Back from the customer: a brand that sells toys on its own web shop and through online marketplaces. They want a camera quadcopter with propeller guards for beginners aged 8 and up, 100,000 a year. Buyers fly it in the garden or a large room and watch the picture on a phone.

What they need:
- Ready to fly, no more than 330 × 330 × 70 mm, so that it ships assembled in their padded carton.
- No more than 140 g, because it will hit people and furniture.
- 0.12 h (about 7 minutes) of hover on one charge, with the camera running.
- Their kit has a USB charger for one 3.7 V lithium cell with a BT2.0 connector. Our battery must fit it.
- Flown level into a flat wall or a room corner, the propellers must not touch it.
- It must survive falls of 1 m onto a hard floor, and parcel handling in the carton.
- It lands on carpet and short grass, so everything except what it stands on stays at least 6 mm off the ground.
- Stills of at least 1 megapixel, and control out to 70 m in the open.
- Dry weather, 0 to 40 °C, light breeze, some dust.
- EN 71-1 and EN 62115 for toys, plus the radio rules.

Most of their returns on such toys come from crash damage. They would rather post a spare than take back the craft, so an owner must be able to change propellers, guards and battery without soldering or opening the body. The battery may come out for every charge, a few hundred times in all.

Our plant has a toolroom, presses, plastics and rubber moulding, die casting, turning and milling, sheet metal, wire forming, printing, painting and electronics assembly. Outside suppliers cover sintering, forging, heat treatment, plating, foams, textiles, motors, cells and standard hardware.

---

## What the flight time and the falls ask for

Hover time drives the design. A 0.7 Ah cell lasts 0.12 h only if the whole craft draws less than 5.8 A. The air power for a given lift falls as the propeller grows, so I want large discs, inside guards that stay within a 330 mm square.

I aimed at 110 g. Adding up the pieces with walls that moulds can fill comes nearer 136 g, an estimate still to be weighed, so I use 136 g for loads:
- Hover lift per rotor: 0.136 × 9.81 / 4 = 0.33 N. At full throttle, 1.3 times that: 0.43 N.
- Fall from 1 m: 0.136 × 9.81 × 1 = 1.3 J, perhaps on one foot or one guard.

## Four choices that fix the layout

| Choice | Taken | Alternative | Why it loses |
|---|---|---|---|
| Drive | 117 mm propellers, geared | 65 mm propellers on bare motors | The air takes 117 / 65 = 1.8 times the power, so the cell falls far short of 0.12 h |
| Guard | Closed ring of 68 mm radius, which just fits beside its neighbour | Open arc on the outer side | It saves about 1.5 g per rotor, 6 g in all, but leaves about 44 mm open between neighbours, where fingers reach the blades |
| Cell | In a bay under the flight board | Above the board | Leads loop up to 44 mm; with a 9.3 mm cell that makes 53 mm, and the dome's inside is at 50.1 mm |
| Feet | Four separate pieces | One piece with the lower shell | One foot broken in a fall would cost the whole lower shell |

The shafts stand 95 mm from the centre on the diagonals, 134 mm apart, which leaves 17 mm between discs. Diagonal pairs turn the same way. The guards make the craft 278.8 mm square.

## Turning 117 mm propellers with 8 mm motors

At full throttle a propeller takes 5 mN m at 6,800 rpm, an estimate still to be tested. One spur stage of 11 on 56 teeth, module 0.4, gives 5.09 : 1 with 13.4 mm between centres.

- Torque needed at the motor: 5 / 5.09 = 0.98 mN m. At 2.1 A it gives 2.1 × 0.57 = 1.20 mN m; the rest covers friction.
- Voltage: 2.07 V back-EMF at 34,600 rpm, 1.07 V in the winding, 0.19 V in the branch and 0.53 V in cell, plug and fuse make 3.86 V. That is the cell at about half charge; below it, full thrust sags.

The shaft runs in two bronze bushes whose outer ends are 16.2 mm apart. Lift passes from the shaft's head through the wheel's hub into the lower bush. One moulded carrier holds both bushes and the motor, so a single cavity sets the gear centres.

The pinion has 0.06 mm of interference on the motor's plain shaft. Wheel and hub adapter sit on knurls. All three bores need their own tolerances (±0.03 and ±0.04 mm) and pin gauges.

The foot under the gear wheel is closed all round. Windows in its sides would save about 1 g over the four feet, but let grass and hair up to the teeth, and their moulds would need slides.

## Guards that meet the wall first

Each rim is a closed ring, 2.8 mm wide and 3.4 mm high, and stands 14 mm beyond the blade tips toward a flat wall. An arc on the outer side alone would let a table leg or a finger in between neighbours. The ring's centre lies 4 mm outboard of the shaft. That leaves 68 − 4 − 1.4 − 58.5 = 4 mm from rim to blade tips on the inner side, and 1.2 mm between neighbouring rings.

Three spokes pass under the disc and rise outside it. On the inner side a peg under the rim stands in a cup on the red shell, which steadies the ring where no spoke reaches. A collar sits in a recess of the pod under one screw, so a broken guard can be changed alone once its propeller is off. Propellers also have one screw each, and two flats take the torque.

## Holding an arm together in a fall

The red upper shell spans all four arms and takes 20 screws from below. The black half is split between belly and foot, so an eye on each foot drops round the belly's outer screw tower and carries the pull across that joint.

## A battery that comes out for every charge

The 42 × 25 × 9.3 mm cell slides in from behind. Foam on the door holds it against front stops, and a soft roof leaves 0.7 mm for swelling. The door has two hooks and one M2 screw in a brass insert, because a tapping screw in plastic would wear over hundreds of openings. An E-clip keeps the screw in the door, as a toy's battery cover needs.

## Materials and processes at 100,000 a year

| Pieces | Material | Process | What it asks of the shape |
|---|---|---|---|
| Upper and lower shell, feet, tray, door, camera housing, lid, lens hood | ABS | Injection moulding | Walls mostly 0.9 to 1.2 mm, drafted sides; slides for door hole and hood seat |
| Guards, propellers | PP | Injection moulding | Bends in a crash; stepped parting |
| Gear wheel, hub adapter | Acetal | Injection moulding | Straight press bores |
| Pinion, motor carrier | PA6 | Injection moulding | Crush ribs for motor and bushes |
| Light covers | SAN | Injection moulding | Even 0.9 mm wall |
| Rotor shaft | Stainless steel 304 | Cold heading, knurling, grinding | Stepped round |
| Bushes | Sintered bronze | Pressing and sintering | Plain ring, oil-filled |
| Lens ring | Aluminium 5052-H32 | Stamping | Flat ring |
| Pad, door buffer | Foam | Die cutting | Flat outline |
| Flight and camera boards | FR4 | Etching, placing, reflow | 0.8 mm thick |

Bought: motors, cell, lamps, slide switch, 2-megapixel lens unit, plugs, insert, clip and screws.

## Current and leads

The cell gives 25 × 0.7 = 17.5 A, against 8.8 A at full throttle and 13.4 A for a tenth of a second at spin-up. A 12 A fuse guards the main rail. The slide switch carries only the supply of the controls and lights; with it off, pull-downs hold the motors' MOSFETs off.

Each arm carries two motor leads and two lamp leads in forks that keep them off the seam and the bosses. Four wires go down to the camera ahead of the cell. Its Wi-Fi aerial stands in the camera's nose, away from board and cell.

## Building it up in the open belly

1. Press the bushes into each carrier and the wheel on its shaft; pass the shaft up through the bushes and press the adapter on it; add the motor with its pinion.
2. Fit insert, camera, light covers, lamps, tray and flight board to the belly.
3. Drop the feet over their towers and the drives on their pegs; plug in and lay the leads.
4. Lower the red shell and screw it from below.
5. Add guards, propellers, cell and door.

An owner reaches propellers, guards and cell from outside. A dead motor means taking off the four propellers and then the 20 screws.

## Check against the brief

| Target | Verdict |
|---|---|
| 330 × 330 × 70 mm | Met: 278.8 × 278.8 × 63.2 mm, over rims and propeller screws |
| 140 g | 136 g by adding up, which leaves 4 g; to be weighed |
| 0.12 h hover | 0.7 Ah / 5.4 A = 0.13 h on the full rated capacity; a 0.6 Ah cell, 8 mm thick, would miss with 0.6 / 5.4 = 0.11 h, so the cell is 8 × 0.7 / 0.6 = 9.3 mm thick; to be tested |
| 3.7 V charger, BT2.0 | Met: one 3.7 V lithium polymer cell with a BT2.0 plug |
| Propellers clear of wall and corner | 4 × cos 45° + 68 + 1.4 − 58.5 = 14 mm clear at a flat wall or in a corner as the guards first touch; how far they bend at speed is to be tested |
| 1 m falls, parcel handling | To be tested |
| 6 mm off the ground | Met: 7.5 mm, under the door screw's head |
| 1 megapixel | Met: 2 megapixels |
| 70 m control | To be tested |
| 0 to 40 °C, breeze, dust | To be tested |
| Toy and radio standards | To be tested |
| Spares changed by the owner | Met: one screw per propeller or door, and two for a guard, whose propeller comes off first; the propellers carry no mark of their hand, so spares are posted in labelled bags |
| A few hundred battery changes | To be tested |
| 100,000 a year | Suited: moulded, headed, stamped or bought pieces |

Weak spots, all still open:
- Hover time has only 8% in reserve: 0.12 h takes 0.12 × 5.4 = 0.65 Ah, and a cold cell gives less than its rating. If the cell falls short of that at 5.4 A, it must grow or the craft must lose weight.
- Thrust falls to an estimated 1.24 times the weight at 3.7 V and 1.14 at 3.5 V, or 1.21 and 1.11 at 140 g, so a tired cell climbs poorly in wind. Before release the craft must get lighter, or lose less voltage in cell and leads.
- The battery plug is rated 9 A lasting, against 8.8 A at full throttle, but 4 × 2.1 + 0.1 + 0.6 = 9.1 A when the camera draws its most. The controller must hold the motors to 2 A each, which makes 8.7 A and costs some thrust.
- The guards keep fingers out from the side only; from above and below they still reach the blades. The controller stops all four motors within 0.2 s when one is blocked, and the toy tests must show whether that is enough; if not, the guards need bars above and below the blades.

design.py (build123d, millimetres) builds the pieces and their assembly, and ends with product, the parts list, where each made piece names the folder of its shop programs. Its other words: bodies: what moves as one, the first standing still; joins: how the copies of a body hold; joints: a tree, each at 0 in the pose drawn; holds_by: the pair that keeps a setting, or hand, or load; couples: gears, screws, belts and cables; cables: drawn only; order: each copy with the way it comes from, and how far; show: about six seconds of the product at work; yearly: how many are made in a year; spec: the ratings, loads, sizes and flows of such a product; drives: what moves each axis; balances: it walks, flies, swims or balances; tolerances: datums, sizes and fits that matter, by piece. Part 1 of 2:

FILE: design.py
"""Toy camera quadcopter: an X-shaped shell, four geared coreless drives with guards, a flight board and a Wi-Fi camera.

The camera looks along +Y. Pieces of an arm are drawn along +X; those of a pod have their origin on the floor under the rotor shaft.
"""

import math
from functools import cache
from itertools import accumulate

from build123d import *


# ---- Layout. Arms: front left, front right, rear right, rear left
ARM_ANGLES = (135, 45, -45, -135)
ROTOR_SENSES = (-1, 1, -1, 1)  # +1 is anticlockwise from above
BLADE_ANGLES = (35, -30, 33, -34)
ROTOR_R = 95
WALL = 1.0
DRAFT = 1.5
PIN_DRAFT = 0.6  # on bosses, ribs and bores
PLAY = 0.2  # between moulded pieces that slip together
SEAM_Z = 33.5
BELLY_Z = 28
DOME_WALL, BELLY_WALL = 0.9, 1.2  # the belly carries boards and cell
FLOOR_Z = BELLY_Z + BELLY_WALL

# ---- Tapping screws and their bosses
SCREW_D, SCREW_PILOT, SCREW_CLEAR, SCREW_WELL = 1.7, 1.35, 2.0, 3.6
SMALL_SCREW_D, SMALL_PILOT, SMALL_CLEAR = 1.4, 1.1, 1.6
SCREW_L, POD_SCREW_L = 5, 10
BOSS_D, TOWER_D = 3.6, 5.8
SHELL_SCREWS = ((31, 39.5), (64.5, 32))  # place along each arm and height of the seat
NECK_SCREW, NECK_STUB_Z = (73, 32), 24.5
TOWER_RIM = 1.5  # a tower stands this far above its seat, and cups the boss that meets it
POD_SCREW_X, POD_SCREW_Y, POD_SEAT_Z, POD_SKIRT_Z = -12.1, 7, 25.4, 23.8
EYE_D, EYE_PLAY = 8.6, 0.1  # the foot's eye round the belly's outer tower ties the lower half of the neck together

# ---- Body. Flank rows: seam along and across the arm, shoulder height, inset and height of the ridge, width of the ridge's bevel
FLANK = (
    (20.5, 20.5, 40.6, 12.5, 47.5, 4.0),
    (25.0, 16.9, 40.5, 10.8, 47.4, 3.8),
    (31.0, 14.3, 40.3, 8.4, 47.0, 3.2),
    (39.0, 12.1, 40.0, 6.6, 46.0, 2.6),
    (48.0, 10.4, 39.5, 5.5, 44.8, 2.2),
    (58.0, 8.8, 39.0, 4.5, 43.4, 1.8),
    (69.0, 7.6, 38.6, 3.7, 41.7, 1.4),
)
CROWN = ((0, 51), (20, 50), (42, 47.2), (70, 41.9))  # radius, height
SHOULDER_R = 2.8
BILGE_W, BILGE_H, BILGE_R = 3.2, 1.2, 2.0  # the rounded lower edge of the black shells
ARM_END, LOWER_END = 65.6, 68
NECK = (7.6, 38.5, 42.3)  # half width, shoulder, top
GROOVE_DEPTH, NECK_BEAD = 0.45, ((66.1, 0.55), (66.9, 0.15), (68, 0), (69.1, 0.15), (69.9, 0.55))  # the round bead between the grooves: place and depth
LANE_Y, LANE_Z, FORK_W, FORK_SLOT, FORK_TOP = 4.3, 34.3, 3.6, 1, 37.3  # forks on the belly hold the leads clear of bosses and seam
FORK_ROWS = (FLANK[3], FLANK[5])

# ---- Pod. Rows: place from the shaft, half width, shoulder, top, underside
POD = (
    (-27.0, 7.6, 38.5, 42.3, 28.0),
    (-24.0, 7.6, 38.5, 42.3, 28.0),
    (-20.5, 7.9, 38.5, 42.0, 27.8),
    (-17.0, 8.9, 38.4, 41.4, 26.7),
    (-13.0, 10.5, 38.2, 40.4, 25.0),
    (-9.0, 11.9, 38.1, 39.7, 24.2),
    (-4.5, 12.8, 38.0, 39.3, 24.0),
    (0.0, 13.0, 38.0, 39.2, 24.0),
)
POD_START = -24.6
POD_R, POD_FLOOR_Z = POD[-1][1], POD[-1][4]
NOSE_STRETCH = 1.17  # the outer half of a pod is an ellipse
NOSE_SEAM_Z, SHELF_Z, LEDGE_Z, RECESS_R = 29, 31.5, 36, 11.7
TURRET = ((35, 1.6, 8.5, 10.1), (38.5, 1.5, 8.1, 9.6), (42, 0.9, 7.1, 7.9), (45.5, 0, 5.7, 5.7))  # height, offset, half length, half width
TURRET_BORE = 9
NOTCH_Z, NOTCH_W = 41, (3.4, 6.4)
CAP_D, CAP_Z, CAP_DRAFT = 11.6, 49.8, 2.5
FLUTE_D, FLUTE_Z, FLUTE_DRAFT = 2.8, 38.9, 1.5  # a flute runs up each side of the cap from the hole of a pod screw
GUARD_SCREW_X = 12
FOOT = ((0, -1, 4.6, 4.4), (25, -1.3, 10.9, 9.7))  # height, offset, half length, half width
WELL_D, WELL_Z = 8.6, 23.1  # the well under the pinion

# ---- Drive
MODULE, PINION_TEETH, WHEEL_TEETH, SHIFT, BACKLASH = 0.4, 11, 56, 0.35, 0.08
MOTOR_X = -MODULE * (PINION_TEETH + WHEEL_TEETH) / 2
MOTOR_D, MOTOR_L, MOTOR_SHAFT_D, MOTOR_SHAFT_OUT = 8, 16.5, 1, 5
PRESS, CRUSH = 0.06, 0.2  # interference of pinion and hub adapter on their shafts (on a knurl's mean diameter), and over crush ribs
PLAIN_BAND, KNURL_BAND = 0.03, 0.04  # plus or minus on the pinion's bore, and on the two that sit on knurls; their core pins are ground to suit the first shots
CARRIER_Z = 29.5
MOTOR_Z = SHELF_Z - WALL
RING_R, TUBE_D, TUBE_TOP, SOCKET_H, SLIT_W = 11.7, 6.9, 45.5, 8.3, 1.5
PEG_D, PEG_Z, LUG_D = 3.4, CARRIER_Z + 0.9, 5  # two pegs of the foot locate the carrier by its cupped lugs
LUG_TOP = PEG_Z + WALL
BUSH_BORE, BUSH_D, BUSH_L, BUSH_PROUD = 2, 5, 2.5, 0.1
SHAFT_D, SHAFT_L, SHAFT_HEAD_D, SHAFT_HEAD_H = 1.97, 27.5, 3.2, 0.7
WHEEL_SEAT_D, SHAFT_END_D = 2.02, 1.8  # a fine straight knurl stands 0.03 proud on both; the end's knurl passes the bushes
END_FLOAT = 0.25  # what is left when the shaft bottoms in the hub adapter; damp takes up 0.1
WHEEL_W, WHEEL_HUB_D, WHEEL_HUB_L, WHEEL_STEP = 2, 4.4, 3.4, 1.1
WHEEL_BORE = 1.99  # it passes over the journal on its way to the knurl
WHEEL_Z = CARRIER_Z - BUSH_PROUD - END_FLOAT - WHEEL_HUB_L
PINION_L, PINION_FLOOR, PINION_BORE = 4.8, 0.7, MOTOR_SHAFT_D - PRESS
PINION_Z = MOTOR_Z - MOTOR_SHAFT_OUT - PINION_FLOOR  # the motor's shaft bottoms in the bore
ADAPTER_Z = TUBE_TOP + BUSH_PROUD
WHEEL_SEAT_L, JOURNAL_END = WHEEL_HUB_L - 0.2, ADAPTER_Z - WHEEL_Z - 0.5
ADAPTER_BORE_L = WHEEL_Z + SHAFT_L - ADAPTER_Z
ADAPTER_D, ADAPTER_CUP_H, SPIGOT_D, SPIGOT_FLATS, FLATS_L = 8.2, 5, 3.7, 2.9, 5

# ---- Propeller. Rows: radius, leading edge, trailing edge, pitch angle, thickness
HUB_Z, HUB_D, HUB_T, STEM_D, STEM_L = 62, 6.8, 1.3, 6, 14.5
BLADE_ROOT = ((0, 3.0, -3.0, 0, 1.9), (4, 3.9, -4.2, 14, 1.7), (9, 4.4, -7.1, 22, 1.5), (15, 4.5, -10.8, 24, 1.4))
BLADE_SPAN = (BLADE_ROOT[-1], (36, 3.9, -7.5, 20, 1.25), (57, 3.3, -4.2, 15, 1.1))
BLADE_TIP = (BLADE_SPAN[-1], (58, 2.9, -3.7, 15, 1.05), (58.5, 2.1, -2.9, 15, 1.0))
BLADE_DROP, BLADE_CAMBER, BLADE_LAND = 2.2, 0.05, 0.7

# ---- Guard. The rim's centre lies outboard of the shaft; the spokes rise along (radius from that centre, height)
RIM_X, RIM_R, RIM_Z, RIM_W, RIM_H = 4, 68, 60.5, 2.8, 3.4  # closed rings, 1.2 apart
STAY_D, STAY_Z, STAY_PLAY, CUP_D, CUP_TOP = 2.4, 50.2, 0.6, 5.2, 54  # a peg under the rim's inner side stands in a cup on the dome
SPOKE = ((0, 34.5), (16, 34.5), (26, 34.9), (36, 35.3), (45, 35.7), (51.7, 36.3), (56.5, 38.5), (59.7, 42.9), (62.2, 48.8), (64.4, 54.8), (66.8, 60.4))
SPOKE_W, SPOKE_H, SPOKE_LAND = (2.9, 2.2), (4.4, 2.8), 0.5  # at the collar, at the rim; the flat share of the width
SPOKE_ANGLE, SPOKE_FOCUS = 35, -5.7  # the side spokes fan out from this point on the arm
COLLAR_R, COLLAR_TOP, EAR_TOP, EAR_L = 13.3, 37.6, 38.8, 4.2  # both ends of the collar rise in an ear
GUARD_WELL_D, GUARD_SEAT_Z = 2.9, 36.9

# ---- Lights
LIGHT_R, LIGHT_L, LIGHT_W, LIGHT_DEPTH = 47.4, 28.6, 12.8, 5.8
LIGHT_WALL, LIGHT_PEG_X, LIGHT_PEG_D, LED_D, LED_Z = 0.9, 9, 1.6, 3, 30.4

# ---- Battery bay and door
BAY_W, BAY_Z, BAY_CORNER, BAY_FRONT, BAY_REAR, BAY_LEAN = 28.8, 16, 3.6, 26.8, -25.2, 3.5
CELL_W, CELL_L, CELL_T, CELL_Y, CELL_Z = 25, 42, 9.3, 2.7, BAY_Z + BELLY_WALL  # 932540 pouch, 2 longer with its protection board; the bay takes 41 to 44
CELL_FRONT, CELL_REAR = CELL_Y + CELL_L / 2, CELL_Y - CELL_L / 2
CELL_STOP_X = 8
PAD, PAD_CORNER = (18, 28, 2), 3  # a soft roof 0.7 clear of the cell, which has room to swell and slides out when the craft is tipped
DOOR_Y, DOOR_BLOCK_W, DOOR_BLOCK_Y, DOOR_BLOCK_Z = -27.2, 14, -28.8, 12.2
DOOR_SCREW_Y, DOOR_WALL, DOOR_HOOK_X, DOOR_HOOK_W = -21, 1.2, 11.3, 3
BUFFER_W, BUFFER_T, BUFFER_Z, BUFFER_CORNER, BUFFER_SQUEEZE = (10.6, 15), 4, 21.3, 0.6, 1  # widths at the door and at the cell; it presses the cell on its stops with about 3 N
BUFFER_Y = DOOR_BLOCK_Y + DOOR_WALL
BUFFER_L = CELL_REAR - BUFFER_Y + BUFFER_SQUEEZE
# The door is opened for every charge: a captive M2 screw runs in a brass insert, and an E-clip on its waist keeps it in the door's lug
DOOR_SCREW_D, DOOR_SCREW_L, DOOR_THREAD_L, DOOR_WAIST_D, DOOR_HOLE_D = 2, 7, 2.7, 1.5, 2.2
CLIP_D, CLIP_T = 4, 0.4  # DIN 6799, size 1.5
INSERT_D, INSERT_L, INSERT_BOSS_D = 3, 3, 6.6  # the insert is drawn at the size of its hole, d + 1; its knurl stands out to 3.4
INSERT_Z = DOOR_BLOCK_Z + DOOR_WALL
DOOR_SEAT_Z, DOOR_LUG_T = INSERT_Z + DOOR_THREAD_L - DOOR_SCREW_L, 1.1  # the thread backs out into the lug, clear of the insert

# ---- Flight board and its sockets
BOARD_W, BOARD_L, BOARD_T, BOARD_Z = 40, 36, 0.8, 33.5
BOARD_TAIL_W, BOARD_TAIL_Y = 15, -26.4
BOARD_SCREWS = [(sx * 17, sy * 14.5) for sx, sy in ((-1, 1), (1, 1), (1, -1), (-1, -1))]
MOTOR_SOCKETS = [(sx * 9.6, sy * 14.2) for sx, sy in ((-1, 1), (1, 1), (1, -1), (-1, -1))]
LIGHT_SOCKETS = [(sx * 17, sy * 8.6) for sx, sy in ((-1, 1), (1, 1), (1, -1), (-1, -1))]
CAMERA_SOCKET, SWITCH_AT, AERIAL_AT = (0, 15), (17, 0), (-18, -3.5)
CELL_LEAD_D, MOTOR_LEAD_D, SIGNAL_LEAD_D = 1.6, 0.7, 0.6  # 22 AWG in silicone, 28 AWG and 30 AWG in FEP
PIGTAIL_Y, PIGTAIL_PITCH, PIGTAIL_HOLE, LEAD_BEND = -22.6, 3, 1.8, 3 * CELL_LEAD_D  # the battery pigtail loops through two bare holes into its pads
SWITCH_BODY, SWITCH_LEVER, SWITCH_TRAVEL, SWITCH_PITCH = (8.5, 3.7, 3.5), (2, 1.5, 4), 2, 2.5
# Sockets: length, width, height, how far the plug stands out, pitch
MOTOR_PLUG = (6.8, 2, 6.1, 2, 1.5)  # Molex Pico-Lock, 2 ways; it lies flat and faces the board's edge
LIGHT_PLUG = (4.3, 3.2, 4.2, 1.5, 1.25)  # Molex PicoBlade, 2 ways
CAMERA_PLUG = (6.8, 3.2, 4.2, 1.5, 1.25)  # Molex PicoBlade, 4 ways
BATTERY_PLUG = (6, 4, 6, 3.3, 2)  # BT2.0
TRAY_W, TRAY_L = 29.2, 35.4

# ---- Camera
CAMERA_W, CAMERA_Z, CAMERA_TOP, CAMERA_FRONT, CAMERA_REAR = 22, 9, BELLY_Z - WALL - PLAY, 36.2, -13.5
LENS_Z, HOOD_D, HOOD_L, HOOD_SEAT_D = 18.4, 15.6, 4.3, 13.6
HOOD_Y = CAMERA_FRONT - 0.3
LENS_RING_D, LENS_RING_BORE, LENS_RING_T = 11.6, 8.8, 0.5
LENS_D, LENS_L, SENSOR_W, SENSOR_L = 7.6, 5.3, 8.5, 4
LENS_Y = HOOD_Y + HOOD_L - 0.3 - LENS_L  # the front of the sensor's square block
CRADLE_L, CRADLE_TOP, LENS_SLOT_W = 3, 21, LENS_D + 0.3  # the lens unit drops down a slot into a square cradle, which keeps the horizon level
CAMERA_BOARD_W, CAMERA_BOARD_Y, CAMERA_BOARD_T, CAMERA_BOARD_Z = 19, (-12, 26), 0.8, 11.5
CAMERA_SCREWS, CAMERA_SEAT_Z = ((-6.3, -8.8), (6.3, 15)), CAMERA_BOARD_Z - 0.8
PILOT_PIN, PILOT_PIN_D = (0, -9.4), 2.4  # on the belly, it locates the camera board
CAMERA_WIRES_Y, CAMERA_SLOT_Y, CAMERA_AERIAL_AT = 16.5, 22.8, (7.8, -0.6)

BELOW = (Align.CENTER, Align.CENTER, Align.MAX)
ABOVE = (Align.CENTER, Align.CENTER, Align.MIN)


# ================================================================ Drafted features and sections
def slope(degrees):
    return math.tan(math.radians(degrees))


def post(at, d, tip, root, draft=PIN_DRAFT):
    """A round boss or core pin along Z, d across at its tip and wider toward its root."""
    length = abs(root - tip)
    return Solid.make_cone(d / 2, d / 2 + length * slope(draft), length, Plane((*at, tip), z_dir=(0, 0, root - tip)))


def pilot(at, d, mouth, bottom):
    """A cored hole for a tapping screw, d across at its mouth and narrower toward its bottom."""
    return post(at, d - 2 * abs(bottom - mouth) * slope(PIN_DRAFT), bottom, mouth + math.copysign(0.5, mouth - bottom))


def rib(at, length, width, tip, root, draft=PIN_DRAFT):
    """A rib or a rectangular core along Z, length (X) by width (Y) at its tip and larger toward its root."""
    grow = 2 * abs(root - tip) * slope(draft)
    return Solid.make_loft([Pos(*at, z) * Wire.make_rect(length + g, width + g) for z, g in ((tip, 0), (root, grow))], ruled=True)


def inset(points, by):
    """An open line of points moved to its left, with mitred corners."""
    points = [Vector(*p) for p in points]
    normals = [Vector(a.Y - b.Y, b.X - a.X).normalized() for a, b in zip(points, points[1:])]
    pairs = zip([normals[0], *normals], [*normals, normals[-1]])
    return [tuple(p + (m + n) * (by / (1 + m.dot(n))))[:2] for p, (m, n) in zip(points, pairs)]


def contour(points, radii=None):
    """A closed outline through points; radii maps the index of a corner to its radius."""
    points, corners = [Vector(*p) for p in points], []
    for k, p in enumerate(points):
        come, go = (p - points[k - 1]).normalized(), (points[(k + 1) % len(points)] - p).normalized()
        cut = (radii or {}).get(k, 0) * slope(come.get_angle(go) / 2)
        corners.append((p - come * cut, come, p + go * cut, cut))
    edges = []
    for (start, way, end, cut), following in zip(corners, corners[1:] + corners[:1]):
        edges += [Edge.make_tangent_arc(start, way, end)] if cut else []
        edges.append(Edge.make_line(end, following[0]))
    return Wire(edges)


def prism(points, plane, length, radii=None):
    """A contour on a plane, extruded by half the length to each side."""
    return Solid.extrude(plane.offset(-length / 2) * Face(contour(points, radii)), plane.z_dir * length)


def oval_loft(rows, ruled=True):
    """A solid through level ellipses: (height, offset along X, half length, half width)."""
    turns = [math.pi * (1 + k / 8) for k in range(16)]
    ovals = [Edge.make_spline([Vector(x + a * math.cos(t), b * math.sin(t), z) for t in turns], periodic=True, parameters=list(range(17))) for z, x, a, b in rows]
    return Solid.make_loft([Wire([oval]) for oval in ovals], ruled=ruled)


def stretched(shape, x, y):
    return shape.transform_geometry(Matrix([[x, 0, 0, 0], [0, y, 0, 0], [0, 0, 1, 0]]))


def nose_loft(rows):
    """An elliptical band round the rotor shaft through (half width, height)."""
    return oval_loft([(z, 0, r * NOSE_STRETCH, r) for r, z in rows])


def on_arms(*shapes, start=0):
    return [shape.rotate(Axis.Z, start + 90 * k + 360, transform=True) for k in range(4) for shape in shapes]


def flank(profile):
    """What is cut away between the arms along +X and +Y; profile gives a row's section, inward from the seam and up."""
    rows = [(r[1], r[0], *r[2:]) for r in FLANK[:0:-1]] + list(FLANK)
    run = [0, *accumulate(math.dist(a[:2], b[:2]) for a, b in zip(rows, rows[1:]))]
    seam, ridge, shoulder = (Edge.make_spline([Vector(*(r[k] for k in columns)) for r in rows], parameters=run) for columns in ((0, 1), (0, 3, 4), (0, 2, 5)))
    sections = []
    for step in range(25):
        point, (_, ridge_in, ridge_z), (_, shoulder_z, bevel) = (Vector(curve.geom_adaptor().Value(run[-1] * step / 24)) for curve in (seam, ridge, shoulder))
        way = seam.tangent_at(step / 24)
        sections.append(Plane(point, x_dir=way.cross(Vector(0, 0, 1)), z_dir=-way) * profile(shoulder_z, ridge_in, ridge_z, bevel))
    return Solid.make_loft(sections)


def star(end, z0, z1, lean=0.0):
    """The four-armed blank from which the flanks are cut; its ends draw in by lean at z0."""
    def plan(reach, z):
        return contour([Vector(x, y, z).rotate(Axis.Z, 90 * k) for k in range(4) for x, y in ((reach, -12), (reach, 12), (23, 23))])
    return Solid.make_loft([plan(end - lean, z0), plan(end, z1)], ruled=True)


def arch(x, half, shoulder, top, wall=0.0):
    """A cross section of the red neck and pod, reaching below the seam."""
    low, side = SEAM_Z - 1 - wall, shoulder - 0.7 * wall
    y0, y1 = (half - wall - (z - SEAM_Z) * slope(DRAFT) for z in (low, side))
    with BuildSketch() as section:
        with BuildLine():
            Polyline((y1, side), (y0, low), (-y0, low), (-y1, side))
            ThreePointArc((-y1, side), (0, top - wall), (y1, side))
        make_face()
        fillet(section.vertices().group_by(Axis.Y)[-1], 1.9 - wall)
    return Plane.YZ.offset(x) * section.face().outer_wire()


def below_seam(reach=40):
    """All that lies under the seam of a pod, which steps down beside the shaft."""
    step = (SEAM_Z - NOSE_SEAM_Z) * slope(4)
    return prism([(-ROTOR_R, SEAM_Z), (0, SEAM_Z), (step, NOSE_SEAM_Z), (reach, NOSE_SEAM_Z), (reach, -reach), (-ROTOR_R, -reach)], Plane.XZ, 2 * reach)


def tower(x, seat_z):
    """A sunk screw seat of a black shell: the tower, the bores from above and the well from below."""
    at, top = (x, 0), seat_z + TOWER_RIM
    bores = [post(at, BOSS_D + 0.3, seat_z + WALL, top + 1), post(at, SCREW_CLEAR, seat_z - 0.5, top)]
    return post(at, TOWER_D, top, BELLY_Z - 1), bores, post(at, SCREW_WELL, seat_z, 20)


# ================================================================ Upper shell
def upper_body(wall):
    """The domed X with its scooped flanks and raised ridges; with a wall, the room inside it."""
    def profile(shoulder, ridge_in, ridge_z, bevel):
        low = SEAM_Z - 4
        side = [((low - SEAM_Z) * slope(DRAFT), low), ((shoulder - SEAM_Z) * slope(DRAFT), shoulder), (ridge_in, ridge_z), (ridge_in + bevel, ridge_z + bevel)]
        side = inset(side, -wall)
        return contour([*side, (side[-1][0], 56), (-9, 56), (-9, side[0][1])], {1: SHOULDER_R - wall})

    with BuildPart() as body:
        with BuildSketch(Plane.XZ):
            with BuildLine():
                crown = Spline([(r, z - wall) for r, z in CROWN], tangents=((1, 0), (1, -0.21)))
                Polyline(crown @ 1, (CROWN[-1][0], SEAM_Z - 3), (0, SEAM_Z - 3), crown @ 0)
            make_face()
        revolve(axis=Axis.Z)
        add(star(ARM_END - wall, SEAM_Z - 1 - wall, 55), mode=Mode.INTERSECT)
        add(on_arms(flank(profile)), mode=Mode.SUBTRACT)
    return body.part


def upper_pod_skin():
    with BuildPart() as cap:
        add(post((MOTOR_X, 0), CAP_D, CAP_Z, LEDGE_Z, CAP_DRAFT))
        fillet(cap.edges().sort_by(Axis.Z)[-1], 0.8)
        with Locations((MOTOR_X, 0, CAP_Z)):
            Torus(1.3, 0.2)  # the small ring on top of the cap
    with BuildPart() as pod:
        add(Solid.make_loft([arch(POD_START, *NECK), *(arch(*row[:4]) for row in POD[2:])]))
        extrude(Face(arch(ARM_END - ROTOR_R - 0.8, *NECK, GROOVE_DEPTH)), 6.5, dir=(1, 0, 0))  # the floor of the two grooves
        add(Solid.make_loft([arch(r - ROTOR_R, *NECK, depth) for r, depth in NECK_BEAD]))  # the bead between them
        add(nose_loft([(POD_R + 0.03, NOSE_SEAM_Z - 1), (POD_R - 0.06, SHELF_Z)]))  # shelf under the guard's collar
        add(nose_loft([(RECESS_R, SHELF_Z - 0.5), (RECESS_R - 0.15, LEDGE_Z)]))
        add(oval_loft(TURRET, ruled=False))
        add(cap.part)
        add(below_seam(), mode=Mode.SUBTRACT)
    return pod.part


def upper_pod_room():
    turret = [(z - WALL * (0.5 if z < TURRET[-1][0] else 1), x, a - WALL * 0.9, b - WALL * 0.9) for z, x, a, b in TURRET]
    with BuildPart() as room:
        add(Solid.make_loft([arch(POD_START + WALL, *NECK, WALL), *(arch(*row[:4], WALL) for row in POD[2:-1]), arch(-WALL, *POD[-1][1:4], WALL)]))
        extrude(Face(arch(ARM_END - ROTOR_R - 1.5, *NECK, WALL + GROOVE_DEPTH)), 8, dir=(1, 0, 0))
        add(nose_loft([(POD_R - WALL + 0.03, NOSE_SEAM_Z - 1), (POD_R - WALL - 0.04, SHELF_Z - WALL)]))
        add(nose_loft([(RECESS_R - WALL, SHELF_Z - 1.5), (RECESS_R - WALL - 0.15, LEDGE_Z - WALL)]))
        add(oval_loft(turret, ruled=False))
        add(post((MOTOR_X, 0), CAP_D - 2 * WALL, CAP_Z - WALL, LEDGE_Z - 0.5, CAP_DRAFT))
    return room.part


UPPER_BOSSES = [((r, 0), z + WALL) for r, z in (*SHELL_SCREWS, NECK_SCREW)] + [((ROTOR_R + POD_SCREW_X, side * POD_SCREW_Y), LUG_TOP) for side in (-1, 1)]


@cache
def upper_shell_forms():
    """The skin, the room inside, the bosses and ribs, the holes cored from inside, and the openings cut from outside."""
    pod, roof, turret_top = Pos(ROTOR_R, 0, 0), CROWN[0][1], TURRET[-1][0]
    stay = (ROTOR_R + RIM_X - RIM_R, 0)  # the cup for the guard's peg
    skin = upper_body(0).split(Plane.XY.offset(SEAM_Z)).fuse(*on_arms(pod * upper_pod_skin(), post(stay, CUP_D, CUP_TOP, roof - 6)))
    room = upper_body(DOME_WALL).fuse(*on_arms(pod * upper_pod_room()))
    guard = (ROTOR_R + GUARD_SCREW_X, 0)
    inside = [post(at, BOSS_D, z, roof if at[1] == 0 else 40.5) for at, z in UPPER_BOSSES] + [post(guard, 3.2, MOTOR_Z, LEDGE_Z)]
    inside += [post(at, FLUTE_D + 2 * DOME_WALL, FLUTE_Z + 0.5, CAP_Z - WALL / 2, FLUTE_DRAFT) for at, _ in UPPER_BOSSES[-2:]]  # the wall behind each flute
    # Two stops over the rim of the motor's tail; the leads pass between them
    inside += [rib((ROTOR_R + MOTOR_X - 1, side * (MOTOR_D / 2 + 0.2)), DOME_WALL, 2.4, MOTOR_Z + MOTOR_L + 0.4, CAP_Z - WALL / 2) for side in (-1, 1)]
    pilots = [pilot(at, SCREW_PILOT, z, depth) for (at, z), depth in zip(UPPER_BOSSES, (47.7, 41.6, 41))]
    openings = [post(at, SCREW_PILOT - 0.1, z - 0.5, FLUTE_Z + 1).fuse(post(at, FLUTE_D, FLUTE_Z, CAP_Z + 1, FLUTE_DRAFT)) for at, z in UPPER_BOSSES[-2:]] + [pilot(guard, SMALL_PILOT, LEDGE_Z, MOTOR_Z - 0.5)]
    openings.append(post((ROTOR_R, 0), TURRET_BORE, turret_top - 2, turret_top + 1, 3))
    openings.append(post(stay, STAY_D + STAY_PLAY, STAY_Z - 0.5, CUP_TOP + 0.5))
    openings.append(pod * Solid.make_loft([Pos(7, 0, z) * Wire.make_rect(8 + k, w) for k, (z, w) in enumerate(zip((NOTCH_Z, turret_top + 0.5), NOTCH_W))]))
    return skin, room, on_arms(*inside), on_arms(*pilots), on_arms(*openings)


def make_upper_shell():
    skin, room, inside, pilots, openings = upper_shell_forms()
    with BuildPart() as shell:
        add(skin)
        add(room.cut(*inside), mode=Mode.SUBTRACT)
        add(on_arms(*[post(at, BOSS_D, z, SEAM_Z) for at, z in UPPER_BOSSES if z < SEAM_Z]))  # the bosses reach down into the black shells
        add(pilots + openings, mode=Mode.SUBTRACT)
    return shell.part


# ================================================================ Lower shell
def lower_body(wall):
    """The shallow black X, with its arms along the diagonals; with a wall, the room inside it."""
    def profile(*_):
        knee = BELLY_Z + BILGE_H
        side = inset([(-2 * slope(DRAFT), SEAM_Z + 2), ((SEAM_Z - knee) * slope(DRAFT), knee), (1.5 * BILGE_W, BELLY_Z - BILGE_H / 2)], wall)
        return contour([*side, (side[-1][0], 20), (-9, 20), (-9, side[0][1])], {1: BILGE_R - wall})

    with BuildPart() as body:
        add(star(LOWER_END - wall, BELLY_Z + wall, SEAM_Z + wall, lean=0.15))
        add(on_arms(flank(profile)), mode=Mode.SUBTRACT)
    return Rot(0, 0, 45) * body.part


def bay_y(y, z):
    """The ends of the battery bay lean in toward its floor."""
    return y - (BELLY_Z - z) * math.copysign(slope(BAY_LEAN), y)


def bay(wall):
    """The trough for the cell; with a wall, the room inside it, open to the rear."""
    low, high, half = BAY_Z + wall, FLOOR_Z + 0.6 + wall, BAY_W / 2 - wall
    narrow = half - (high - low) * slope(1)
    trough = prism([(-half, high), (-narrow, low), (narrow, low), (half, high)], Plane.XZ, 60, {1: BAY_CORNER - wall, 2: BAY_CORNER - wall})
    ends = prism([(bay_y(BAY_REAR, 10), 10), (bay_y(BAY_FRONT - wall, 10), 10), (bay_y(BAY_FRONT - wall, 35), 35), (bay_y(BAY_REAR, 35), 35)], Plane.YZ, 40)
    return trough & ends


def lead_forks(root):
    """The forks along one arm, from their tips down to root, and their slots."""
    places = [(r, side * LANE_Y) for r, *_ in FORK_ROWS for side in (-1, 1)]
    return [rib(at, BELLY_WALL, FORK_W, FORK_TOP, root) for at in places], [rib(at, 2, FORK_SLOT, LANE_Z, FORK_TOP + 1, 2) for at in places]


@cache
def lower_shell_forms():
    """The skin, the room inside, the bosses and ribs, the holes cored from inside, and the openings cut from outside."""
    floor, door = BAY_Z + BELLY_WALL, (0, DOOR_SCREW_Y)
    feet = [post(at, BOSS_D, CAMERA_BOARD_Z + CAMERA_BOARD_T, BAY_Z + 0.5) for at in CAMERA_SCREWS] + [post(door, INSERT_BOSS_D, INSERT_Z, BAY_Z + 0.5)]
    feet.append(post(PILOT_PIN, PILOT_PIN_D - 0.2, CAMERA_BOARD_Z, BAY_Z + 0.5))
    skin = lower_body(0).fuse(bay(0), *feet)
    room = lower_body(BELLY_WALL).fuse(bay(BELLY_WALL))
    towers = [tower(*screw) for screw in SHELL_SCREWS]
    inside = on_arms(*[t[0] for t in towers], post((LIGHT_R, 0), LED_D + PLAY + 2 * WALL, LED_Z, BELLY_Z), start=45)
    inside += on_arms(*[rib((r, side * (half - 1)), WALL, 5, SEAM_Z - 0.6, BELLY_Z) for r, half, *_ in FORK_ROWS for side in (-1, 1)], start=45)
    forks, slots = lead_forks(BELLY_Z)
    inside += on_arms(*forks, start=45)
    inside += [post(at, BOSS_D + 0.2, BOARD_Z, BELLY_Z) for at in BOARD_SCREWS]
    inside += [rib((side * CELL_STOP_X, CELL_FRONT + 1.6), 6, 3, CELL_Z + CELL_T - 2, BAY_Z) for side in (-1, 1)]  # broad stops ahead of the cell
    pilots = on_arms(*[bore for t in towers for bore in t[1]], post((LIGHT_R, 0), LED_D + PLAY, BELLY_Z - 0.5, LED_Z + 1), start=45)
    notch = rib((LOWER_END, 0), 4, EYE_D + PLAY, FLOOR_Z, SEAM_Z + 1, 3).cut(towers[-1][0])  # for the foot's eye
    pilots += on_arms(notch, *slots, start=45)
    pilots += [pilot(at, SCREW_PILOT, BOARD_Z, BOARD_Z + BOARD_T - SCREW_L - 0.55) for at in BOARD_SCREWS]
    openings = on_arms(*[t[2] for t in towers], *[post((LIGHT_R + side * LIGHT_PEG_X, 0), LIGHT_PEG_D + PLAY, FLOOR_Z + 0.5, BELLY_Z - 1) for side in (-1, 1)], start=45)
    openings += [pilot(at, SCREW_PILOT, CAMERA_BOARD_Z + CAMERA_BOARD_T, CAMERA_SEAT_Z + SCREW_L + 0.55) for at in CAMERA_SCREWS]
    openings.append(post(door, INSERT_D - 0.08, INSERT_Z + INSERT_L + 0.3, DOOR_BLOCK_Z))  # blind, so that no metal faces the cell
    openings.append(rib(SWITCH_AT, SWITCH_LEVER[1] + 1, SWITCH_LEVER[0] + SWITCH_TRAVEL + 1, FLOOR_Z + 0.5, BELLY_Z - 1, 3))
    openings += [rib((-SWITCH_AT[0] - 2.5, y), 6, 1.2, FLOOR_Z + 0.5, BELLY_Z - 1, 3) for y in (-6, -3, 0, 3, 6)]  # vents
    openings.append(rib((0, CAMERA_SLOT_Y), CAMERA_PLUG[0] + 0.7, 4, floor + 0.5, BAY_Z - 1, 3))  # for the camera's lead
    return skin, room, inside, pilots, openings


def make_lower_shell():
    skin, room, inside, pilots, openings = lower_shell_forms()
    root_r, root_z = SHELL_SCREWS[0]
    with BuildPart() as shell:
        add(skin)
        add(room.cut(*inside), mode=Mode.SUBTRACT)
        add(on_arms(post((root_r, 0), TOWER_D, root_z + TOWER_RIM, SEAM_Z), *lead_forks(SEAM_Z)[0], start=45))  # the inner towers and the forks rise into the dome
        add(pilots + openings, mode=Mode.SUBTRACT)
    return shell.part


# ================================================================ Pod foot
def trough(x, half, underside, wall):
    """A cross section of the black half of a pod."""
    side = inset([(0, SEAM_Z), ((SEAM_Z - underside - BILGE_H) * slope(1), underside + BILGE_H), (BILGE_W, underside), (half, underside)], wall)
    side = [(half - side[0][0] + wall * slope(1), SEAM_Z + wall), *((half - d, z) for d, z in side[1:3])]
    return Plane.YZ.offset(x) * contour([*side, *((-y, z) for y, z in side[::-1])], {1: BILGE_R - wall, 4: BILGE_R - wall})


def pod_bowl(wall):
    """The black half of a pod with its tapered foot; with a wall, the room inside it."""
    (z0, x0, a0, b0), (z1, x1, a1, b1) = FOOT
    start = POD[0][0] + wall
    last = trough(0, POD_R, POD_FLOOR_Z, wall)
    nose = stretched(Solid.revolve(Face(last).split(Plane.XZ), 180, Axis.Z), NOSE_STRETCH, 1)
    foot = oval_loft([(z, x0 + (x1 - x0) * z / z1, a0 + (a1 - a0) * z / z1 - wall, b0 + (b1 - b0) * z / z1 - wall) for z in (z0 + 1.3 * wall, z1 - 0.4 + wall)])
    with BuildPart() as bowl:
        add(foot)
        fillet(bowl.faces().sort_by(Axis.Z)[0].edges(), 1.6 - wall)
        add(Solid.make_loft([*(trough(x, half, under, wall) for x, half, _, _, under in POD[:-1]), last]))
        add(nose)
        add(post((MOTOR_X, 0), WELL_D - 2 * wall, WELL_Z + 1.2 * wall, BELLY_Z + 0.5 + wall, 3))
        add(prism([(start + 0.2, 20), (start, 36), (start - 2, 36), (start - 2, 20)], Plane.XZ, 30), mode=Mode.SUBTRACT)
    return bowl.part


def neck_eye():
    """The eye that reaches from the foot into the belly's arm, and its bore with a lead-in for the tower."""
    x, end, low = SHELL_SCREWS[-1][0] - ROTOR_R, POD[0][0] + WALL / 2, FLOOR_Z + 0.1

    def plan(z):
        r = EYE_D / 2 + (z - low) * slope(PIN_DRAFT)
        corners = [Vector(*p, z) for p in ((x, -r), (end, -r), (end, r), (x, r))]
        return Wire([*(Edge.make_line(a, b) for a, b in zip(corners, corners[1:])), Edge.make_three_point_arc(corners[-1], Vector(x - r, 0, z), corners[0])])

    bore = post((x, 0), TOWER_D + EYE_PLAY, SEAM_Z + 0.1, low - 0.05).fuse(post((x, 0), TOWER_D, low + 0.6, low - 0.05, 32))
    return Solid.make_loft([plan(low), plan(SEAM_Z + 0.5)], ruled=True), bore


@cache
def pod_foot_forms():
    """The skin, the room inside, the bosses and ledge, the holes cored from inside, and the openings cut from outside."""
    neck_x, pair = NECK_SCREW[0] - ROTOR_R, [(POD_SCREW_X, side * POD_SCREW_Y) for side in (-1, 1)]
    seat, bores, well = tower(neck_x, NECK_SCREW[1])
    skirts = [post(at, TOWER_D - 0.4, POD_SKIRT_Z, POD_SEAT_Z + 0.6) for at in pair]  # they sink the screws' heads
    eye, eye_bore = neck_eye()
    skin = pod_bowl(0).fuse(post((neck_x, 0), TOWER_D, NECK_STUB_Z, BELLY_Z + 0.5), *skirts, eye) & below_seam()
    inside = [seat, *(post(at, TOWER_D - 0.2, POD_SEAT_Z + 1, WELL_Z) for at in pair), *(post(at, d, z, WELL_Z) for at in pair for d, z in ((SCREW_CLEAR + 2 * WALL, CARRIER_Z - PLAY), (PEG_D, PEG_Z)))]
    inside += [rib(((POD[0][0] + neck_x) / 2, side * (TOWER_D - WALL - 0.2) / 2), neck_x - POD[0][0], WALL, SEAM_Z - 0.2, BELLY_Z) for side in (-1, 1)]  # they lead the eye's pull into the tower
    inside.append(rib((GUARD_SCREW_X + 1.9, 0), 3, 1.3, NOSE_SEAM_Z - 0.1, POD_FLOOR_Z))
    pilots = [*bores, *(post(at, SCREW_CLEAR - 0.1, POD_SEAT_Z - 0.5, PEG_Z + 1) for at in pair)]
    return skin, pod_bowl(WALL), inside, pilots, [well, eye_bore, *(post(at, SCREW_WELL - 0.1, POD_SEAT_Z, 20) for at in pair)]


def carrier_stud():
    """It stands on the ledge in the nose, and holds the carrier's tip against the upper shell."""
    return post((GUARD_SCREW_X + 1.1, 0), 1.2, CARRIER_Z, NOSE_SEAM_Z - 0.2)


def make_pod_foot():
    skin, room, inside, pilots, openings = pod_foot_forms()
    with BuildPart() as foot:
        add(skin)
        add(room.cut(*inside), mode=Mode.SUBTRACT)
        add(pilots + openings, mode=Mode.SUBTRACT)
        add(carrier_stud())
    return foot.part


# ================================================================ Propeller guard
def spoke(angle):
    """A spoke with a flat top and round flanks that rises from the collar to the rim, in the upright plane at this angle."""
    way, lead = Vector(1, 0, 0).rotate(Axis.Z, angle), RIM_X - SPOKE_FOCUS
    along, across = lead * way.X, lead * way.Y
    start = Vector(SPOKE_FOCUS, 0, 0)
    points = [start + way * 16 + Vector(0, 0, SPOKE[0][1])] + [start + way * (along + math.sqrt(r * r - across * across)) + Vector(0, 0, z) for r, z in SPOKE[1:]]
    path, sections = Edge.make_spline(points), []
    for k in range(19):
        width, height = (a + (b - a) * k / 18 for a, b in (SPOKE_W, SPOKE_H))
        left, right = ([(side * height / 2, side * width * SPOKE_LAND / 2), (0, side * width / 2), (-side * height / 2, side * width * SPOKE_LAND / 2)] for side in (1, -1))
        outline = Wire([Edge.make_three_point_arc(*left), Edge.make_line(left[-1], right[0]), Edge.make_three_point_arc(*right), Edge.make_line(right[-1], left[0])])
        sections.append(Plane(path @ (k / 18), x_dir=(path % (k / 18)).cross(Vector(-way.Y, way.X, 0)), z_dir=path % (k / 18)) * outline)
    return Solid.make_loft(sections)


def make_propeller_guard():
    """A closed rim on three spokes, with a collar for the pod and a peg for the cup on the dome."""
    parting = SPOKE[0][1]
    with BuildPart() as rim:
        with BuildSketch(Plane.YZ), Locations((RIM_R, RIM_Z)):
            Ellipse(RIM_H / 2, RIM_W / 2, rotation=90)
        revolve(axis=Axis.Z)
    with BuildPart() as guard:
        add(nose_loft([(COLLAR_R - 0.08, SHELF_Z + 0.1), (COLLAR_R, parting), (COLLAR_R - 0.12, EAR_TOP)]))
        add(prism([(EAR_L + 1, COLLAR_TOP), (20, COLLAR_TOP), (20, EAR_TOP + 0.3), (EAR_L - 0.25, EAR_TOP + 0.3)], Plane.XZ, 40), mode=Mode.SUBTRACT)
        add([spoke(angle) for angle in (-SPOKE_ANGLE, 0, SPOKE_ANGLE)])
        add(Pos(RIM_X, 0, 0) * rim.part)
        add(post((RIM_X - RIM_R, 0), STAY_D, STAY_Z, RIM_Z))
        add(nose_loft([(RECESS_R + 0.15, SHELF_Z - 0.5), (RECESS_R - 0.05, LEDGE_Z)]), mode=Mode.SUBTRACT)
        _, x, a, b = TURRET[0]
        add(oval_loft([(LEDGE_Z - 0.5, x, a + 0.1, b + 0.1), (EAR_TOP + 1, x, a + 0.2, b + 0.2)]), mode=Mode.SUBTRACT)
        add(prism([(0.3, SHELF_Z - 1), (0.15, parting), (0.3, EAR_TOP + 1), (-20, EAR_TOP + 1), (-20, SHELF_Z - 1)], Plane.XZ, 40), mode=Mode.SUBTRACT)
        add([post((GUARD_SCREW_X, 0), d, z, COLLAR_TOP + 1) for d, z in ((SMALL_CLEAR, LEDGE_Z - 0.2), (GUARD_WELL_D, GUARD_SEAT_Z))], mode=Mode.SUBTRACT)
    return guard.part


# ================================================================ Propeller
def camber_line(row, sense):
    """Leading edge, middle and trailing edge of a blade section, across the blade and up from the top of the hub."""
    _, lead, trail, pitch, thickness = row
    chord = lead - trail
    low = -BLADE_DROP + 0.6 - chord * slope(pitch)
    high = -BLADE_DROP + 0.6 + (0.5 if pitch else 0)
    return (sense * lead, high), (sense * (lead + trail) / 2, (high + low) / 2 + BLADE_CAMBER * chord), (sense * trail, low)


def blade(sense):
    def section(row):
        line, halves = camber_line(row, sense), (BLADE_LAND / 2, row[4] / 2, BLADE_LAND / 2)
        top, under = ([Vector(row[0], y, z + side * h) for (y, z), h in zip(line, halves)] for side in (1, -1))
        return Wire([Edge.make_three_point_arc(*top), Edge.make_line(top[2], under[2]), Edge.make_three_point_arc(*under[::-1]), Edge.make_line(under[0], top[0])])

    root, *outer = (Solid.make_loft([section(row) for row in rows]) for rows in (BLADE_ROOT, BLADE_SPAN, BLADE_TIP))
    return root.fuse(*outer)


def spigot(gap, top):
    """The drive spigot of the hub adapter, with two flats at its top; with a gap, its seat in the propeller."""
    body = post((0, 0), SPIGOT_D + gap, top, top - STEM_L)
    return body.cut(*[rib((0, side * (SPIGOT_FLATS + gap + 2) / 2), 6, 2 - 2 * FLATS_L * slope(PIN_DRAFT), top - FLATS_L + 3 * gap, top + 1) for side in (-1, 1)])


def propeller(sense):
    """Two cambered, twisted blades on a hub with a hollow stem; sense +1 lifts when it turns anticlockwise."""
    one = blade(sense)
    with BuildPart() as prop:
        with BuildSketch(Plane.XZ):
            Polygon((0, -STEM_L), (STEM_D / 2 - 0.1, -STEM_L), (STEM_D / 2 + 0.05, -4), (HUB_D / 2, -3), (HUB_D / 2, -0.7), (HUB_D / 2 - 0.5, -0.3), (2.1, -0.3), (1.9, 0), (0, 0), align=None)
        revolve(axis=Axis.Z)
        add([one, Rot(0, 0, 180) * one])
        add(spigot(0.15, -HUB_T), mode=Mode.SUBTRACT)
        add(post((0, 0), SMALL_CLEAR, -1.6, 1), mode=Mode.SUBTRACT)
    return prop.part


def make_propeller_ccw():
    return propeller(1)


def make_propeller_cw():
    return propeller(-1)


def make_hub_adapter():
    """Pressed on the shaft's upper knurl until the shaft bottoms; its nose lies on the upper bush, its spigot drives the propeller."""
    top, floor = HUB_Z - HUB_T - ADAPTER_Z, 1.3
    with BuildPart() as adapter:
        with BuildSketch(Plane.XZ):
            Polygon((0, 0), (2.2, 0), (2.4, 0.4), (ADAPTER_D / 2 - 0.3, 0.4), (ADAPTER_D / 2, 0.8), (ADAPTER_D / 2 - 0.06, ADAPTER_CUP_H), (STEM_D / 2 + 0.12, ADAPTER_CUP_H), (STEM_D / 2 + 0.05, floor), (0, floor), align=None)
        revolve(axis=Axis.Z)
        add(rib((0, 0), 10, 1.8, 3, ADAPTER_CUP_H + 1, 3), mode=Mode.SUBTRACT)  # two slots in the cup
        add(spigot(0, top))
        add(seat(SHAFT_END_D - PRESS, 0, ADAPTER_BORE_L), mode=Mode.SUBTRACT)
        add(pilot((0, 0), SMALL_PILOT, top, ADAPTER_BORE_L - 0.5), mode=Mode.SUBTRACT)
    return adapter.part


# ================================================================ Drive
def seat(d, mouth, bottom, at=(0, 0), lead=0.3):
    """A straight bore for a press fit, with a lead-in at its mouth."""
    way = math.copysign(1, bottom - mouth)
    points = [(0, mouth - way * 0.2), (d / 2 + lead, mouth - way * 0.2), (d / 2 + lead, mouth), (d / 2, mouth + way * lead), (d / 2, bottom), (0, bottom)]
    return Pos(*at, 0) * Solid.revolve(Plane.XZ * Face(contour(points)), 360, Axis.Z)


def ribbed_seat(d, mouth, bottom, ribs, at=(0, 0)):
    """A drafted bore with a lead-in, whose straight crush ribs grip a smooth round of diameter d."""
    beads = [Solid.make_cylinder(0.5, abs(bottom - mouth) + 2, Plane((*at, min(mouth, bottom) - 1))).translate(Vector((d - CRUSH) / 2 + 0.5, 0, 0).rotate(Axis.Z, 360 * k / ribs)) for k in range(ribs)]
    way = math.copysign(1, bottom - mouth)
    lead_in = post(at, d - CRUSH - 0.1, mouth + way * 0.6, mouth - way * 0.2, 32)
    return post(at, d + 0.1, bottom, mouth - way * 0.1, 0.8).cut(*beads).fuse(lead_in)


def gear_outline(teeth, shift):
    """Involute teeth at 20 degrees, the first on +X."""
    pitch, angle = MODULE * teeth / 2, math.radians(20)
    base, tip, root = pitch * math.cos(angle), pitch + MODULE * (1 + shift), pitch - MODULE * (1.25 - shift)
    involute = lambda a: math.tan(a) - a
    half = (MODULE * (math.pi / 2 + 2 * shift * math.tan(angle)) - BACKLASH / 2) / (2 * pitch) + involute(angle)
    radii = [root + (tip - root) * k / 4 for k in range(5)]
    side = [(r, half - involute(math.acos(min(base / r, 1)))) for r in radii]
    edges = []
    for k in range(teeth):
        at = lambda r, a: Vector(r, 0, 0).rotate(Axis.Z, math.degrees(a) + 360 * k / teeth)
        gap = math.pi / teeth
        edges += [Edge.make_spline([at(r, -a) for r, a in side]), Edge.make_three_point_arc(at(tip, -side[-1][1]), at(tip, 0), at(tip, side[-1][1])),
                  Edge.make_spline([at(r, a) for r, a in side[::-1]]), Edge.make_three_point_arc(at(root, side[0][1]), at(root, gap), at(root, 2 * gap - side[0][1]))]
    return Face(Wire(edges))

def make_gear_wheel():
    rim, top = MODULE * WHEEL_TEETH / 2 - 1.8, WHEEL_STEP + WHEEL_W
    with BuildPart() as wheel:
        with BuildSketch(Plane.XY.offset(WHEEL_STEP)):
            add(gear_outline(WHEEL_TEETH, -SHIFT))
            with PolarLocations(5.9, 6):
                Circle(2.2, mode=Mode.SUBTRACT)
        extrude(amount=WHEEL_W)
        add(post((0, 0), 2 * rim, WHEEL_STEP + 1, top + 1, 5), mode=Mode.SUBTRACT)
        Cylinder(WHEEL_HUB_D / 2, WHEEL_HUB_L, align=ABOVE)
        add(seat(WHEEL_BORE, WHEEL_HUB_L, -1), mode=Mode.SUBTRACT)
    return wheel.part


def make_pinion():
    with BuildPart() as pinion:
        with BuildSketch():
            add(gear_outline(PINION_TEETH, SHIFT))
        extrude(amount=PINION_L)
        add(seat(PINION_BORE, PINION_L, PINION_FLOOR), mode=Mode.SUBTRACT)
    return pinion.part


def shaft_profile(journal_d):
    """Radius and height along the shaft, from the middle of its head to its end."""
    head, wheel, journal, end = SHAFT_HEAD_D / 2, WHEEL_SEAT_D / 2, journal_d / 2, SHAFT_END_D / 2
    step = [(wheel, WHEEL_SEAT_L), (journal, WHEEL_SEAT_L)] if journal != wheel else []
    return [(0, -SHAFT_HEAD_H), (head - 0.2, -SHAFT_HEAD_H), (head, 0.2 - SHAFT_HEAD_H), (head, 0), (wheel, 0), *step,
            (journal, JOURNAL_END - 0.3), (end, JOURNAL_END), (end, SHAFT_L - 0.4), (end - 0.15, SHAFT_L), (0, SHAFT_L)]


def make_rotor_shaft():
    """Headed under the wheel, ground between wheel and adapter, and knurled where they are pressed on; the knurls are drawn smooth"""
    with BuildPart() as shaft:
        with BuildSketch(Plane.XZ):
            Polygon(*shaft_profile(SHAFT_D), align=None)
        revolve(axis=Axis.Z)
    return shaft.part


def make_bush():
    with BuildPart() as bush:
        Cylinder(BUSH_D / 2, BUSH_L, align=ABOVE)
        chamfer(bush.edges().filter_by(GeomType.CIRCLE), 0.2)
        Cylinder(BUSH_BORE / 2, BUSH_L, align=ABOVE, mode=Mode.SUBTRACT)
    return bush.part


def make_motor_carrier():
    """A spoked ring with the shaft tube, three gussets, the slit motor socket and two cupped lugs."""
    motor, eyes = (MOTOR_X, 0), [(POD_SCREW_X, side * POD_SCREW_Y) for side in (-1, 1)]
    socket_d, socket_top, bush_depth = MOTOR_D + 1.8, MOTOR_Z + SOCKET_H, BUSH_L - BUSH_PROUD
    with BuildPart() as carrier:
        with BuildSketch(Plane.XY.offset(CARRIER_Z)):
            Circle(RING_R)
            Circle(RING_R - 1.5, mode=Mode.SUBTRACT)
            Rectangle(1.4, 2 * RING_R - 1)
            with Locations((0.2, 0)):
                Rectangle(2 * RING_R + 3.2, 2.4)
            with Locations(motor):
                Circle(socket_d / 2 + 0.3)
            with Locations((POD_SCREW_X + 1, 0)):
                Rectangle(3, 2 * POD_SCREW_Y)
        extrude(amount=MOTOR_Z - CARRIER_Z)
        add([post(eye, LUG_D, LUG_TOP, CARRIER_Z) for eye in eyes])
        add(post((0, 0), TUBE_D, TUBE_TOP, CARRIER_Z, 1.2))
        add(post(motor, socket_d, socket_top, MOTOR_Z, 1.2))
        add(rib((MOTOR_X / 2 + 0.6, 0), 6, WALL, LEDGE_Z, MOTOR_Z, 1.2))  # web from tube to socket
        eye_angle = math.degrees(math.atan2(POD_SCREW_Y, POD_SCREW_X))
        for angle, reach in ((0, GUARD_SCREW_X - 2.2), (eye_angle, RING_R - 0.3), (-eye_angle, RING_R - 0.3)):
            with BuildSketch(Plane.XY.offset(CARRIER_Z)), Locations(Rot(0, 0, angle)):
                Rectangle(reach, 1.2, align=(Align.MIN, Align.CENTER))
            extrude(amount=MOTOR_Z - CARRIER_Z)
            gusset = rib((reach / 2, 0), reach - 0.4, 0.8, LEDGE_Z, MOTOR_Z, 1.2) & prism([(0, LEDGE_Z + 1), (0, MOTOR_Z), (reach - 0.3, MOTOR_Z), (3, LEDGE_Z - 1)], Plane.XZ, 3)
            add(Rot(0, 0, angle) * gusset)
        add(rib((MOTOR_X - MOTOR_D / 2, 0), 4, SLIT_W, MOTOR_Z + 2, socket_top + 1, 1.2), mode=Mode.SUBTRACT)  # the slit holds both leads, and so clocks the motor
        add(ribbed_seat(MOTOR_D, socket_top, MOTOR_Z, 3, motor), mode=Mode.SUBTRACT)
        add(ribbed_seat(BUSH_D, TUBE_TOP, TUBE_TOP - bush_depth, 6), mode=Mode.SUBTRACT)
        add(ribbed_seat(BUSH_D, CARRIER_Z, CARRIER_Z + bush_depth, 6), mode=Mode.SUBTRACT)
        add(post((0, 0), BUSH_D - 1.1, CARRIER_Z + 1, TUBE_TOP, 0.8), mode=Mode.SUBTRACT)
        with Locations(Pos(*motor, CARRIER_Z)):
            Cylinder(MODULE * (PINION_TEETH / 2 + 1 + SHIFT) + 0.3, 2, align=ABOVE, mode=Mode.SUBTRACT)
        add([seat(PEG_D + PLAY, CARRIER_Z, PEG_Z, eye) for eye in eyes], mode=Mode.SUBTRACT)
        with Locations(*[(*eye, CARRIER_Z) for eye in eyes]):
            Cylinder(SCREW_CLEAR / 2, 3, align=ABOVE, mode=Mode.SUBTRACT)
    return carrier.part


def make_motor_can():
    """The front face lies on z = 0, the tail points up."""
    with BuildPart() as can:
        Cylinder(MOTOR_D / 2, MOTOR_L, align=ABOVE)
        fillet(can.edges().filter_by(GeomType.CIRCLE), 0.3)
        Cylinder(1.5, 0.5, align=BELOW)
        with Locations((0, 0, MOTOR_L)):
            Cylinder(MOTOR_D / 2 - 0.5, 0.4, align=BELOW, mode=Mode.SUBTRACT)
        with Locations((0, 0, -1)):
            Cylinder(MOTOR_SHAFT_D / 2 + 0.03, MOTOR_L - 1, align=ABOVE, mode=Mode.SUBTRACT)
    return can.part


def make_motor_shaft():
    with BuildPart() as shaft:
        with Locations((0, 0, -MOTOR_SHAFT_OUT)):
            Cylinder(MOTOR_SHAFT_D / 2, MOTOR_SHAFT_OUT + MOTOR_L - 2.1, align=ABOVE)
        chamfer(shaft.edges().sort_by(Axis.Z)[0], 0.1)
    return shaft.part


# ================================================================ Lights, tray, door
def light_dome(wall):
    """A long oval dome that hangs under z = 0; with a wall, the room inside it."""
    with BuildPart() as dome:
        with BuildSketch(Plane.XZ):
            Ellipse(LIGHT_L / 2 - wall, LIGHT_W / 2 - wall)
            split(bisect_by=Plane.ZX)
        revolve(axis=Axis.X)
    return dome.part.translate((0, 0, LIGHT_W / 2 - LIGHT_DEPTH), transform=True).split(Plane.XY, Keep.BOTTOM)


def make_light_cover():
    with BuildPart() as cover:
        add(light_dome(0))
        add(light_dome(LIGHT_WALL), mode=Mode.SUBTRACT)
        add([post((side * LIGHT_PEG_X, 0), LIGHT_PEG_D - 0.05, 1.6, -3.9) for side in (-1, 1)])
    return cover.part


def make_led():
    with BuildPart() as led:
        Cylinder(1.9, 1, align=ABOVE)
        Cylinder(LED_D / 2, 5.2, align=ABOVE)
        fillet(led.edges().sort_by(Axis.Z)[-1], 1.45)
        with GridLocations(2.5, 0, 2, 1):
            Box(0.5, 0.5, 4, align=BELOW)
    return led.part


def make_board_tray():
    """The roof of the battery bay; its four sleeves slip over the bosses, and the flight board keeps them there."""
    height = BOARD_Z - FLOOR_Z - 0.1
    with BuildPart() as tray:
        with BuildSketch():
            RectangleRounded(TRAY_W, TRAY_L, 3)
            with GridLocations(0, 2 * BOARD_SCREWS[0][1], 1, 2):
                Rectangle(2 * BOARD_SCREWS[1][0], 5)
            with GridLocations(TRAY_W - 9.2, 0, 2, 1):
                RectangleRounded(5, PAD[1] - 4, 2, mode=Mode.SUBTRACT)
            SlotOverall(PAD[1] - 8, 6, rotation=90, mode=Mode.SUBTRACT)
        extrude(amount=WALL)
        add([post(at, BOSS_D + 2.6, height, 0) for at in BOARD_SCREWS])
        add([post(at, BOSS_D + 0.6, height + 0.5, -0.5) for at in BOARD_SCREWS], mode=Mode.SUBTRACT)
    return tray.part


def pad_corners():
    """The pad tapers to the rear, so that the cell doesn't catch on it."""
    half_w, half_l = PAD[0] / 2, PAD[1] / 2
    return [(-4, -half_l), (4, -half_l), (half_w, 10 - half_l), (half_w, half_l), (-half_w, half_l), (-half_w, 10 - half_l)]


def make_foam_pad():
    with BuildPart() as pad:
        with BuildSketch() as outline:
            Polygon(*pad_corners(), align=None)
            fillet(outline.vertices(), PAD_CORNER)
        extrude(amount=PAD[2])
    return pad.part


def buffer_corners():
    return [(-BUFFER_W[0] / 2, 0), (BUFFER_W[0] / 2, 0), (BUFFER_W[1] / 2, BUFFER_L), (-BUFFER_W[1] / 2, BUFFER_L)]


def make_door_buffer():
    """A foam block between door and cell, which takes up the cell's length and its blow in a crash."""
    with BuildPart() as buffer:
        with BuildSketch() as outline:
            Polygon(*buffer_corners(), align=None)
            fillet(outline.vertices(), BUFFER_CORNER)
        extrude(amount=BUFFER_T)
    return buffer.part


def door_cup(wall):
    """The door with its raised middle, drawn with Z out of the bay and Y up; with a wall, the room inside it."""
    def cup(half, bottom, corner, face):
        plans = [Pos(0, 0, z) * contour([(-h, t), (-h, b), (h, b), (h, t)], {1: corner, 2: corner}) for z in (-1.5 - wall, face - wall)
                 for h, b, t in [(half - wall - z * slope(1), bottom + wall + z * slope(1), BELLY_Z - 0.15 - wall - z * slope(1))]]
        return Solid.make_loft(plans, ruled=True)

    return cup(BAY_W / 2 - 0.1, BAY_Z, BAY_CORNER + 0.2 - wall, BAY_REAR - DOOR_Y).fuse(cup(DOOR_BLOCK_W / 2, DOOR_BLOCK_Z, 1.4 - wall, BAY_REAR - DOOR_BLOCK_Y) - Solid.make_box(40, 5, 20, Plane((-20, BELLY_Z - 1.5 - wall, -10))))


def door_rim():
    """The plane in which the door meets the bay."""
    return Plane((0, BELLY_Z, 0.05), x_dir=(1, 0, 0), z_dir=(0, -slope(BAY_LEAN), 1))


def make_battery_door():
    screw, web_top, pocket = BAY_REAR - DOOR_SCREW_Y, DOOR_SEAT_Z + DOOR_LUG_T, CLIP_D + 2 * PLAY
    low, high = BELLY_Z - DOOR_WALL - 0.1, FLOOR_Z - 0.1
    hook = [(low, 1), (low, -1.6), (high, -1.6), (high, -0.55), (high - 0.3, -PLAY), (low + 1.05, -PLAY), (low + 1.05, 1)]
    with BuildPart() as door:
        add(door_cup(0))
        add(door_cup(DOOR_WALL), mode=Mode.SUBTRACT)
        split(bisect_by=door_rim())
        add(rib((0, BUFFER_Z + BUFFER_T + WALL / 2), BUFFER_W[0], WALL, -1.6, BAY_REAR - DOOR_BLOCK_Y - 0.5, 0.5))  # the buffer is stuck under this shelf
        add([prism(hook, Plane.YZ.offset(side * DOOR_HOOK_X), DOOR_HOOK_W) for side in (-1, 1)])  # hooks behind the belly's edge
        # The lug is a trough, open to the front for the clip; its cheeks bear on the insert's boss
        lug = rib((0, (DOOR_SEAT_Z + INSERT_Z) / 2), pocket + 2 * WALL, INSERT_Z - DOOR_SEAT_Z - 0.08, screw - 2.8, 0, 0.5).split(door_rim(), Keep.BOTTOM)
        add(lug.cut(rib((0, web_top + 3), pocket, 6, screw + pocket / 2 - 0.1, screw - 4, 0.5)))
        with Locations(Plane((0, DOOR_SEAT_Z, screw), z_dir=(0, 1, 0))):
            Cylinder(DOOR_HOLE_D / 2, 3, mode=Mode.SUBTRACT)
    return door.part


def make_battery():
    with BuildPart() as cell:
        Box(CELL_W, CELL_L, CELL_T, align=ABOVE)
        fillet(cell.edges().filter_by(Axis.Y), 2)
    return cell.part
